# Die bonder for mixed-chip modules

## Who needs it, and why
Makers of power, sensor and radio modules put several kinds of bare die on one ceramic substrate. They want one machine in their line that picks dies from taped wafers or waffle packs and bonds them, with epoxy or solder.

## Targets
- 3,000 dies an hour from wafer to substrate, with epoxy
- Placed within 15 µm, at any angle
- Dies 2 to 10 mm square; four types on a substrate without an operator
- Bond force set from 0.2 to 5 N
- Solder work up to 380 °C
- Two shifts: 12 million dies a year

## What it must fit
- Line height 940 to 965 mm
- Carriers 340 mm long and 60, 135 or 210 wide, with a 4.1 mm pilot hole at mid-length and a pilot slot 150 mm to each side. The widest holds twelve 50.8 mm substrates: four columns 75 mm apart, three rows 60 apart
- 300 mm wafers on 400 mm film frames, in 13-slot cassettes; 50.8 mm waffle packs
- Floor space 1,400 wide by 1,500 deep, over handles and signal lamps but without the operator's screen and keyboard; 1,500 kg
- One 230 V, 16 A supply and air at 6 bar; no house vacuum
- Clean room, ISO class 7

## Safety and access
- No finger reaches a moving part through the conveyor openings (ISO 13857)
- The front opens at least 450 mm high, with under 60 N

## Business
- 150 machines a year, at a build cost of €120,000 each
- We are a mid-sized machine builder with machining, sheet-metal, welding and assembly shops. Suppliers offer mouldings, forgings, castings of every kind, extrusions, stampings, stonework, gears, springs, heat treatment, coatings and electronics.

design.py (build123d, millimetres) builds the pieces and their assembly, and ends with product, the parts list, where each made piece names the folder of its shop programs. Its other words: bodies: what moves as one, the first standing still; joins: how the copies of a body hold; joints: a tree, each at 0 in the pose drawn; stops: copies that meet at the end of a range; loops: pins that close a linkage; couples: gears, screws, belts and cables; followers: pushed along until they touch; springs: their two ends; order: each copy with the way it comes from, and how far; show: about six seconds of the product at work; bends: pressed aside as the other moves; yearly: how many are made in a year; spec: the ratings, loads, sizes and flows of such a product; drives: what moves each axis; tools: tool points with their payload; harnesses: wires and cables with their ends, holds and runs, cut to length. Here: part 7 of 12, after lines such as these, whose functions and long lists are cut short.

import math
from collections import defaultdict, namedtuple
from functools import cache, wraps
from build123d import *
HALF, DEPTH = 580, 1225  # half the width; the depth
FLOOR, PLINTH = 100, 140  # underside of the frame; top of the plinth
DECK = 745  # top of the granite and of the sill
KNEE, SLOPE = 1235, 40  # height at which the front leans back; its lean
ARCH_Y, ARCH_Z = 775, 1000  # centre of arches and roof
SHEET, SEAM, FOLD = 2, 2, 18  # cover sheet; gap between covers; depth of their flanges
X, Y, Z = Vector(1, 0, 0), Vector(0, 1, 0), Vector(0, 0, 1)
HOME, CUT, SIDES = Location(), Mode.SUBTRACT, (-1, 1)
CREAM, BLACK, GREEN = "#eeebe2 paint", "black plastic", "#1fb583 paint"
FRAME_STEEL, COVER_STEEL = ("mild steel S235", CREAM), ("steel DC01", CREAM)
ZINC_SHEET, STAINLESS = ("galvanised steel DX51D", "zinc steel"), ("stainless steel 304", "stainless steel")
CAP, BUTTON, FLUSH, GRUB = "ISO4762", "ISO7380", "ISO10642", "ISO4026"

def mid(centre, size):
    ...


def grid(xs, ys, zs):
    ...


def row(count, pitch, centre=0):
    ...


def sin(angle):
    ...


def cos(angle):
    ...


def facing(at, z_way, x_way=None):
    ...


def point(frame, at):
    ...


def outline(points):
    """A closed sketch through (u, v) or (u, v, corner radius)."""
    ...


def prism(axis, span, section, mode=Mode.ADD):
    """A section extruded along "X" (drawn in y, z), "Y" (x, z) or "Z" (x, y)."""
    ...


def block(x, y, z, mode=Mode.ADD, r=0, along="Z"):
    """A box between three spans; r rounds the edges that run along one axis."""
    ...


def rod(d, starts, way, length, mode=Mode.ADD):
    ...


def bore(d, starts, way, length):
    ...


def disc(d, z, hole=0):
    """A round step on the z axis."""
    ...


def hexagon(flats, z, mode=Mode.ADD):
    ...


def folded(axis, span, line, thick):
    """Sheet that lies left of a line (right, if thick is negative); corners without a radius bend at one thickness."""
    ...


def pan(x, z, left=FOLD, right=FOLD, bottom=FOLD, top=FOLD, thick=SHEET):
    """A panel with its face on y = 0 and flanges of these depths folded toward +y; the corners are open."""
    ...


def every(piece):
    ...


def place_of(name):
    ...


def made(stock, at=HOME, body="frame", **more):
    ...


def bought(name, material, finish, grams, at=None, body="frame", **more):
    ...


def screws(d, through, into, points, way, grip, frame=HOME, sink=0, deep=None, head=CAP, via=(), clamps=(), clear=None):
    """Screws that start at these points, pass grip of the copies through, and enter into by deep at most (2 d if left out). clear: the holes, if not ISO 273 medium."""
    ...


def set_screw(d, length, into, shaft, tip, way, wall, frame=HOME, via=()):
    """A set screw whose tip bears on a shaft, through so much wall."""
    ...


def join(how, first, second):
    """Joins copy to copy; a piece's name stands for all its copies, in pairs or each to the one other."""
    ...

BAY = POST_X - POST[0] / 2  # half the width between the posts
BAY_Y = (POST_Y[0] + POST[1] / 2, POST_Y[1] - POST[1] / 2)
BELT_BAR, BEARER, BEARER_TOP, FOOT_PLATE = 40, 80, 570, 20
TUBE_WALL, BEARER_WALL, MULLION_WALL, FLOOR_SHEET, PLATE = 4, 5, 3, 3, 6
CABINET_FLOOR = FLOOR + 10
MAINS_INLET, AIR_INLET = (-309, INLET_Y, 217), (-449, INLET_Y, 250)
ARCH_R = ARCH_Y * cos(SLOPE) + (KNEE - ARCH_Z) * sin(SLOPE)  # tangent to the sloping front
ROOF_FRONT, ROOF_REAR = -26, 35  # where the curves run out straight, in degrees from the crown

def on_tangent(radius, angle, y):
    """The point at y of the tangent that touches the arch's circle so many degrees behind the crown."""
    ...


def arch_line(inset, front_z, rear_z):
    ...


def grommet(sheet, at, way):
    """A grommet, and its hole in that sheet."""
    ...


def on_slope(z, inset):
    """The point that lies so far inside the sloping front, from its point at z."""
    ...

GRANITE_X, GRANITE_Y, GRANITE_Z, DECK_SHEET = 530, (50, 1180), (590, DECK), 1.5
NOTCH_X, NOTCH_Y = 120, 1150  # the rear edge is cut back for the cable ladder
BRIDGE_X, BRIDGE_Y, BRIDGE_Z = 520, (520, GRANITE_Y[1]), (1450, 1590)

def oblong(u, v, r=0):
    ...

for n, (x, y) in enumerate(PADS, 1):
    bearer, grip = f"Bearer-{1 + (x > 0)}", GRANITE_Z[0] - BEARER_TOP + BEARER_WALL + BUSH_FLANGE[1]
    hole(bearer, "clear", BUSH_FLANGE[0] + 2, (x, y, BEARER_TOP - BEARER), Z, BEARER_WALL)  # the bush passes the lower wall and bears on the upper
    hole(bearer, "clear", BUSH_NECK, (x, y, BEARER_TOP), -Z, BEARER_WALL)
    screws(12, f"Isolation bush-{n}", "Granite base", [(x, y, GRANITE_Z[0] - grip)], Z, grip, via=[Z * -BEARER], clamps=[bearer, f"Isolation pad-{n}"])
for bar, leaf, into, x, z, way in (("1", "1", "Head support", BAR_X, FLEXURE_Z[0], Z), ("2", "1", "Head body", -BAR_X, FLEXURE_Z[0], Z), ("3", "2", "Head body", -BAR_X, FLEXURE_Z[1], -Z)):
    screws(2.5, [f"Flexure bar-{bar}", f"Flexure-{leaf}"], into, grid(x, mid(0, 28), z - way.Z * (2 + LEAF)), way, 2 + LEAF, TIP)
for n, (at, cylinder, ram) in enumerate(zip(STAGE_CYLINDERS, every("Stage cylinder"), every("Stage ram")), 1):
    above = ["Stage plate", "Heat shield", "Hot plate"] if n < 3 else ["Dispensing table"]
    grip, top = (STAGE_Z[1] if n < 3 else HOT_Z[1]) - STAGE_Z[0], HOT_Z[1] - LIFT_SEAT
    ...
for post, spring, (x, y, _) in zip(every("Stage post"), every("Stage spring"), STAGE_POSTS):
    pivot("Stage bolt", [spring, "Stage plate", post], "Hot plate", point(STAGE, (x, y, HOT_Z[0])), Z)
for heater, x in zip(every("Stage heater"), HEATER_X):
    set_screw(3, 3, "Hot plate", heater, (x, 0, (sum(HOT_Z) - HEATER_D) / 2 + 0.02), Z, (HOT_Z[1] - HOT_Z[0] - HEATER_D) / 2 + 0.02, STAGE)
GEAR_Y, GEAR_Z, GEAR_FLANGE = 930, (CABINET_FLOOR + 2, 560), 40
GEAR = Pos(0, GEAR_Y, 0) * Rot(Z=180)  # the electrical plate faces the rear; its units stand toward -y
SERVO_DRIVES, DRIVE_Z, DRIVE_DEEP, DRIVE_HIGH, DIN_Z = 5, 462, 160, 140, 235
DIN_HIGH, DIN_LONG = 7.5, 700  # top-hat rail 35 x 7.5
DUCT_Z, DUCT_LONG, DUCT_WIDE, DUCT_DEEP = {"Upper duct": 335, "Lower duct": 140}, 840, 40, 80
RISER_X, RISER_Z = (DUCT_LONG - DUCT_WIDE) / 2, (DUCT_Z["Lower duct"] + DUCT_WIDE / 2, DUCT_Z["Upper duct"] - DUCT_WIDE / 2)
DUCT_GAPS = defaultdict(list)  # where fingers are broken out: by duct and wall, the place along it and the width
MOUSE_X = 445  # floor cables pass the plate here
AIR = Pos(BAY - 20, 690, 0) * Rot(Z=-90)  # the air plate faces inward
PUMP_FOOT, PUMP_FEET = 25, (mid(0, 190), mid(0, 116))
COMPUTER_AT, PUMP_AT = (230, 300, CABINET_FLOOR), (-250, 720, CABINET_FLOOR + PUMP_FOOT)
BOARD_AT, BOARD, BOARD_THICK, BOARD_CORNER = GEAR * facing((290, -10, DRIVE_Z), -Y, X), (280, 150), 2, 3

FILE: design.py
VALVES = ["stage", "stopper", "stage vacuum", "dispensing table", "frame seat", "ejector lift", "gripper jaw", "dispense", "tool vacuum", "ejector vacuum", "flip vacuum", "nest vacuum"]
VALVE_Z = dict(zip(VALVES, row(len(VALVES), -12.5)))

RailUnit = namedtuple("RailUnit", "wide high deep nose ways")
BREAKER_ROW = ["Large breaker", "Leakage breaker", "Small breaker", "Small breaker"]
RAIL_UNITS = {"Rail end": RailUnit(9.5, 46, 30, 16, 0), "Terminal group": RailUnit(62.4, 48, 47.5, 24, 12), **dict.fromkeys(BREAKER_ROW, RailUnit(36, 85, 73.5, 45, 2)),
              "Contactor": RailUnit(45, 85, 102.5, 45, 4), "Heater relay": RailUnit(22.5, 100, 110, 60, 2), "Power supply": RailUnit(85, 110, 133.5, 90, 10),
              "Fuse group": RailUnit(62.4, 48, 47.5, 24, 12), "Safety relay": RailUnit(45, 100, 120.5, 60, 8)}
RAIL_ROW = ["Rail end", "Terminal group", *BREAKER_ROW, *2 * ["Contactor"], "Heater relay", *2 * ["Terminal group"], "Power supply", "Fuse group", "Safety relay", "Rail end"]


def on_rail(kind):
    widths = [RAIL_UNITS[unit].wide for unit in RAIL_ROW]
    return [GEAR * Pos(sum(widths[:k]) + (widths[k] - sum(widths)) / 2, -DIN_HIGH, DIN_Z) for k, unit in enumerate(RAIL_ROW) if unit == kind]


def rail_unit(kind):
    """A housing that clips over the lips of the rail, with a clamp for each way in its two shoulders."""
    wide, high, deep, nose, ways = RAIL_UNITS[kind]
    shoulder = 10 - 0.75 * deep
    half = [(0, 17.5), (1, 17.5), (1, 16), (3, 16), (3, high / 2), (shoulder, high / 2), (shoulder, nose / 2), (3 - deep, nose / 2)]
    with BuildPart() as p:
        prism("X", wide, half + [(y, -z) for y, z in half[::-1]])
        if ways:
            bore(min(6, 0.6 * wide / ways), grid(row(ways, wide / ways), shoulder, mid(0, high - 12)), Y, 3)
        if kind in BREAKER_ROW:
            block(wide - 6, (3 - deep, -5 - deep), (-4, 4), r=2, along="X")
    return p.part


@made(ZINC_SHEET, GEAR)
def make_gear_plate():
    with BuildPart() as p:
        pan(2 * BAY, GEAR_Z, left=30, right=30, bottom=0, top=GEAR_FLANGE)
        for side in SIDES:
            block(mid(side * MOUSE_X, 42), (0, SHEET), (FLOOR, RISER_Z[0] + 8), CUT, r=8, along="Y")
    return p.part


@bought("two-axis field bus amplifier, safe torque off, 230 V, 2 x 400 W", "aluminium and PC", "dark grey plastic", 1800, [GEAR * Pos(x, 0, DRIVE_Z) for x in row(SERVO_DRIVES, -100, -160)])
def make_servo_drive():
    with BuildPart() as p:
        block(75, (-4, 0), 168)
        block(75, (-DRIVE_DEEP, -4), DRIVE_HIGH)
        for y in row(8, 14, -DRIVE_DEEP / 2):
            block(55, mid(y, 5), (DRIVE_HIGH / 2 - 2, DRIVE_HIGH / 2), CUT)
    return p.part


@bought(f"top-hat rail 35 x 7.5, {DIN_LONG} long", "steel", "zinc steel", 235, GEAR * Pos(0, 0, DIN_Z))
def make_din_rail():
    half = [(0, 13.5), (1 - DIN_HIGH, 13.5), (1 - DIN_HIGH, 17.5), (-DIN_HIGH, 17.5), (-DIN_HIGH, 12.5), (-1, 12.5)]
    with BuildPart() as p:
        prism("X", DIN_LONG, half + [(y, -z) for y, z in half[::-1]])
    return p.part


def duct_entry(length, at):
    return bought(f"slotted wiring duct {DUCT_WIDE} x {DUCT_DEEP} with lid, {length:g} long", "PVC", "grey plastic", round(0.65 * length), at)


def wiring_duct(name, length):
    with BuildPart() as p:
        block(length, (-DUCT_DEEP, 0), DUCT_WIDE)
        block(length, (2 - DUCT_DEEP, -2), DUCT_WIDE - 4, CUT)
        for wall in SIDES:
            fingers = [x for x in row(int(length // 15), 15) if all(abs(x - at) > wide / 2 + 4.5 for at, wide in DUCT_GAPS[name, wall])]
            edges = [-length, *(x + side * 4.5 for x in fingers for side in SIDES), length]
            with BuildSketch() as slots:
                for span in zip(edges[::2], edges[1::2]):
                    add(outline(oblong(span, (6 - DUCT_DEEP, -8))))
            prism("Z", mid(wall * (DUCT_WIDE / 2 - 1), 2), slots.sketch, CUT)
    return p.part


@duct_entry(DUCT_LONG, GEAR * Pos(0, 0, DUCT_Z["Upper duct"]))
def make_upper_duct():
    return wiring_duct("Upper duct", DUCT_LONG)


@duct_entry(DUCT_LONG, GEAR * Pos(0, 0, DUCT_Z["Lower duct"]))
def make_lower_duct():
    return wiring_duct("Lower duct", DUCT_LONG)


@duct_entry(RISER_Z[1] - RISER_Z[0], [GEAR * Pos(s * RISER_X, 0, sum(RISER_Z) / 2) * Rot(Y=90) for s in SIDES])
def make_riser_duct():
    return wiring_duct("Riser duct", RISER_Z[1] - RISER_Z[0])


@bought("circuit breaker 2-pole C10 400 V", "PA6", "light grey plastic", 220, on_rail("Large breaker"))
def make_large_breaker():
    return rail_unit("Large breaker")


@bought("residual-current circuit breaker 2-pole C8 30 mA 230 V", "PA6", "light grey plastic", 240, on_rail("Leakage breaker"))
def make_leakage_breaker():
    return rail_unit("Leakage breaker")


@bought("circuit breaker 2-pole C6 400 V", "PA6", "light grey plastic", 220, on_rail("Small breaker"))
def make_small_breaker():
    return rail_unit("Small breaker")


@bought("safety contactor with mirror contact, 4 x 25 A, coil 24 V", "PA6", "grey plastic", 400, on_rail("Contactor"))
def make_contactor():
    return rail_unit("Contactor")


@bought("safety relay 24 V, three two-channel inputs, monitored reset, instant and 0.5 s delayed contacts 6 A", "PA6", "yellow plastic", 320, on_rail("Safety relay"))
def make_safety_relay():
    return rail_unit("Safety relay")


@bought("solid-state relay 2-pole 230 V 10 A with heat sink", "PA6", BLACK, 260, on_rail("Heater relay"))
def make_heater_relay():
    return rail_unit("Heater relay")


@bought("metal-cased switching supply for a top-hat rail, 230 V to 24 V 20 A", "aluminium", "aluminium", 1400, on_rail("Power supply"))
def make_power_supply():
    return rail_unit("Power supply")


@bought("rail terminal group with bridges and earth feet, 12 x 2.5 mm2, 24 A", "PA6", "grey plastic", 95, on_rail("Terminal group"))
def make_terminal_group():
    return rail_unit("Terminal group")


@bought("24 V distribution terminals for a top-hat rail, 12 x 2.5 mm2, with a fuse in each outlet: 5 A, and 2 A for the safety circuit", "PA6", "grey plastic", 110, on_rail("Fuse group"))
def make_fuse_group():
    return rail_unit("Fuse group")


@bought("screw-on end bracket for a top-hat rail", "PA6", "grey plastic", 9, on_rail("Rail end"))
def make_rail_end():
    return rail_unit("Rail end")


@made(("FR4", "green plastic"), BOARD_AT)
def make_interface_board():
    with BuildPart() as p:
        block(*BOARD, (0, BOARD_THICK), r=BOARD_CORNER)
    return p.part


BOARD_HOLES = grid(row(3, BOARD[0] / 2 - 5), mid(0, BOARD[1] - 10), 0)


@bought("spacer sleeve 6 x 3.4 x 10", "PA6", "white plastic", 0.2, [BOARD_AT * Pos(*q) for q in BOARD_HOLES])
def make_board_spacer():
    with BuildPart() as p:
        disc(6, (-10, 0))
    return p.part


@bought("industrial computer with motion and vision cards, 230 V 300 W", "steel", "dark grey paint", 11000, COMPUTER_AT)
def make_computer():
    with BuildPart() as p:
        block(330, 400, (0, 180), r=4)
        block(370, 360, (0, 3))
        for z in row(7, 16, 90):
            block((-145, 0), (-200, -197), mid(z, 7), CUT)
    return p.part


@bought("diaphragm vacuum pump 30 l/min, -85 kPa, 230 V 120 W, on four rubber mounts", "aluminium", "grey paint", 5800, PUMP_AT)
def make_vacuum_pump():
    with BuildPart() as p:
        block(220, 140, (0, 6), r=8)
        rod(20, grid(*PUMP_FEET, 0), -Z, PUMP_FOOT)
        block(140, 70, (6, 40))
        rod(110, (-100, 0, 80), X, 140)
        block((40, 105), 96, (6, 175), r=10)
        rod(14, grid(72, mid(0, 50), 175), Z, 18)
    return p.part


@made(ZINC_SHEET, AIR)
def make_air_plate():
    with BuildPart() as p:
        block(300, (20 - 3, 20), (CABINET_FLOOR + 2, BEARER_TOP - 20), r=5, along="Y")
    return p.part


@bought("air service unit G1/4, filter-regulator, pressure switch and dump valve 24 V, 800 L/min", "aluminium", "light grey paint", 620, AIR * Pos(-80, 17, AIR_INLET[2]))
def make_air_service_unit():
    with BuildPart() as p:
        block(94, (-4, 0), (-20, 50))
        block(94, (-50, -4), 40, r=4)
        rod(36, (-24, -28, -20), -Z, 70)
        rod(30, (-24, -28, 20), Z, 46)
        rod(40, (-24, -50, 0), -Y, 22)
    return p.part


@bought("valve terminal, 12 solenoid valves 24 V 1 W, for air and vacuum, with a throttled tap and a vacuum switch", "aluminium", "light grey plastic", 1100, AIR * Pos(60, 17, 400))
def make_valve_terminal():
    with BuildPart() as p:
        block(90, (-24, 0), 190)
        for z in VALVE_Z.values():
            block(80, (-58, -24), mid(z, 10.5))
    return p.part


for n, side in enumerate(SIDES, 1):
    for seat, z in ((f"Side tube-{n}", PLINTH - 15), (f"Bearer-{n}", BEARER_TOP - BEARER / 2)):
        screws(6, "Gear plate", seat, [(side * (BAY - SHEET), GEAR.position.Y - 18, z)], X * side, SHEET, deep=8, via=[X * side * -40, Y * -50])
for seat, z in (("Side tube-2", PLINTH - 15), ("Bearer-2", BEARER_TOP - BEARER / 2)):
    screws(6, "Air plate", seat, grid(mid(0, 260), 17, z), Y, 3, AIR, deep=7, via=[X * -90])
for name in every("Servo drive"):
    screws(4, name, "Gear plate", grid(0, -4, mid(0, 156)), Y, 4, place_of(name), deep=6)
screws(4, "Din rail", "Gear plate", grid(row(3, DIN_LONG / 2 - 10), -1, 0), Y, 1, place_of("Din rail"), deep=5, head=BUTTON)
for name in every("Rail end"):
    set_screw(3, 3, name, "Din rail", (0, 0, 15), Y, 12.5, place_of(name))
for name in [*DUCT_Z, *every("Riser duct")]:
    screws(4, name, "Gear plate", grid(mid(0, 560 if name in DUCT_Z else 100), -2, 0), Y, 2, place_of(name), deep=4, head=BUTTON)
for name in every("Board spacer"):
    screws(3, ["Interface board", name], "Gear plate", [(0, 0, BOARD_THICK)], -Z, 10 + BOARD_THICK, place_of(name), deep=5)
AIR_GROMMET = grommet("Gear plate", point(GEAR, (AIR_INLET[0], 0, AIR_INLET[2])), -Y)
screws(5, "Computer", "Cabinet floor", grid(mid(0, 352), mid(0, 320), 3), -Z, 3, Pos(*COMPUTER_AT))
screws(5, "Cabinet floor", "Vacuum pump", grid(*PUMP_FEET, -PUMP_FOOT - FLOOR_SHEET), Z, FLOOR_SHEET, Pos(*PUMP_AT))

screws(4, "Air service unit", "Air plate", grid([8, 36], -4, 38), Y, 4, place_of("Air service unit"), deep=6)
screws(4, "Valve terminal", "Air plate", grid(0, -24, mid(0, 172)), Y, 24, place_of("Valve terminal"), sink=5, deep=6)

# ================================================================ cable ways
Station = namedtuple("Station", "name kind at words nets normal", defaults=[None, None])  # an end or a hold of a harness
Strand = namedtuple("Strand", "kind d nets amps route")  # a cable, a hose, or single wires that share a way
LANE, TIE_HOLE, TIE_RAIL_X, TIE_RAIL_WIDE = 11, 4, HALF - 14, 104
SIDE_RAIL_Z, SIDE_RAIL_END, REAR_RAIL_Y, TIE_BAR_Y = PLINTH + 22, 880, 1112, 735
LADDER_X, LADDER_Z, BAR_LANES = (-60, 96), (GRANITE_Z[0] + 40, 920), row(5, LANE, TIE_BAR_Y)
IN_CHAIN, CHAIN_WALL = "chain", 3  # in a route: this run lies in a drag chain; so far off its seat
CORE_COLOURS = ["brown", "white", "blue", "black", "grey", "pink", "violet", "orange", "red", "green", "yellow"]
WIRE_D = {0.14: 1, 0.25: 1.5, 0.5: 2.1, 0.75: 2.3, 1.5: 3, 2.5: 3.7}
HARNESSES, LANES_TAKEN = [], defaultdict(list)
CROWN = [SLOPE - 90 + k * (ROOF_REAR + 90 - SLOPE) / 10 for k in range(11)]
ARCH_WAY = [(0, 750), (0, 800), (0, 990), (0, 1170), (0, KNEE), on_slope(1295, 0), *[(ARCH_Y + ARCH_R * sin(a), ARCH_Z + ARCH_R * cos(a)) for a in CROWN[:-1]],
            on_tangent(ARCH_R, ROOF_REAR, DEPTH), (DEPTH, 1450), (DEPTH, 1180), (DEPTH, 900)]  # up the front, over the crown and down the rear
ARCH_TIES = (0, 1, 2, 3, 5, 6, 8, 10, 12, 14, 17, 18, 19)


@made(COVER_STEEL, grid([s * (TIE_RAIL_X + SHEET / 2) for s in SIDES], 0, 0))
def make_arch_tie_rail():
    low = ARCH_WAY[0][1] - 15
    with BuildPart() as p:
        prism("X", SHEET, arch_line(SHEET, low, 870) + arch_line(38, low, 870)[:1:-1] + [(*on_slope(1290, 38), 10), (TIE_RAIL_WIDE, 1195, 10), (TIE_RAIL_WIDE, low)])
    return p.part


@made(COVER_STEEL, (-HALF, 0, SIDE_RAIL_Z))
def make_side_tie_rail():
    with BuildPart() as p:
        folded("X", (3, 118), [(BAY_Y[0], 0), (SIDE_RAIL_END, 0), (SIDE_RAIL_END, PLINTH - SIDE_RAIL_Z)], -SHEET)
    return p.part


@made(COVER_STEEL, (0, REAR_RAIL_Y, GEAR_Z[1]))
def make_rear_tie_rail():
    with BuildPart() as p:
        folded("X", 2 * BAY, [(0, -42), (0, 0), (42, 0)], -SHEET)
    return p.part


@made(COVER_STEEL, (0, TIE_BAR_Y, GEAR_Z[1]))
def make_cross_tie_bar():
    with BuildPart() as p:
        block(2 * BAY, 70, (-4, 0))
    return p.part


@made(ZINC_SHEET, (0, NOTCH_Y, 0))
def make_cable_ladder():
    with BuildPart() as p:
        folded("Z", LADDER_Z, [(LADDER_X[0], 25), (LADDER_X[0], 0), (LADDER_X[1], 0), (LADDER_X[1], 25)], SHEET)
    return p.part


@bought("self-adhesive cable tie mount 20 x 20", "PA6", "white plastic", 1, [facing((x, BRIDGE_Y[0], z), -Y, X) for x, z in ((480, 1560), (130, 1560), (-200, 1560), (-400, 1490))])
def make_tie_mount():
    with BuildPart() as p:
        block(20, 20, (0, 1.5), r=2)
        block(12, 8, (1.5, 5))
        block(6, 8, (1.5, 3.5), CUT)
    return p.part


@bought("weld stud M5 x 14 for earthing, with washer and nut", "stainless steel 304", "stainless steel", 5)
def make_earth_stud():
    with BuildPart() as p:
        disc(10, (0, 3))
        disc(5, (3, 12))
        hexagon(8, (4.2, 8.2))
    return p.part


for pair in (("Inlet plate", "Cross tube-2"), ("Inlet plate", "Post-4"), ("Arch tie rail-1", "Left band"), ("Arch tie rail-2", "Right band"),
             ("Side tie rail", "Post-1"), ("Side tie rail", "Side tube-1"), ("Bearer", "Rear tie rail"), ("Bearer", "Cross tie bar")):
    join("weld", *pair)
join("glue", "Tie mount", "Bridge")
screws(6, "Cable ladder", "Granite base", grid(25, NOTCH_Y + SHEET, [DECK - 95, DECK - 25]), -Y, SHEET)
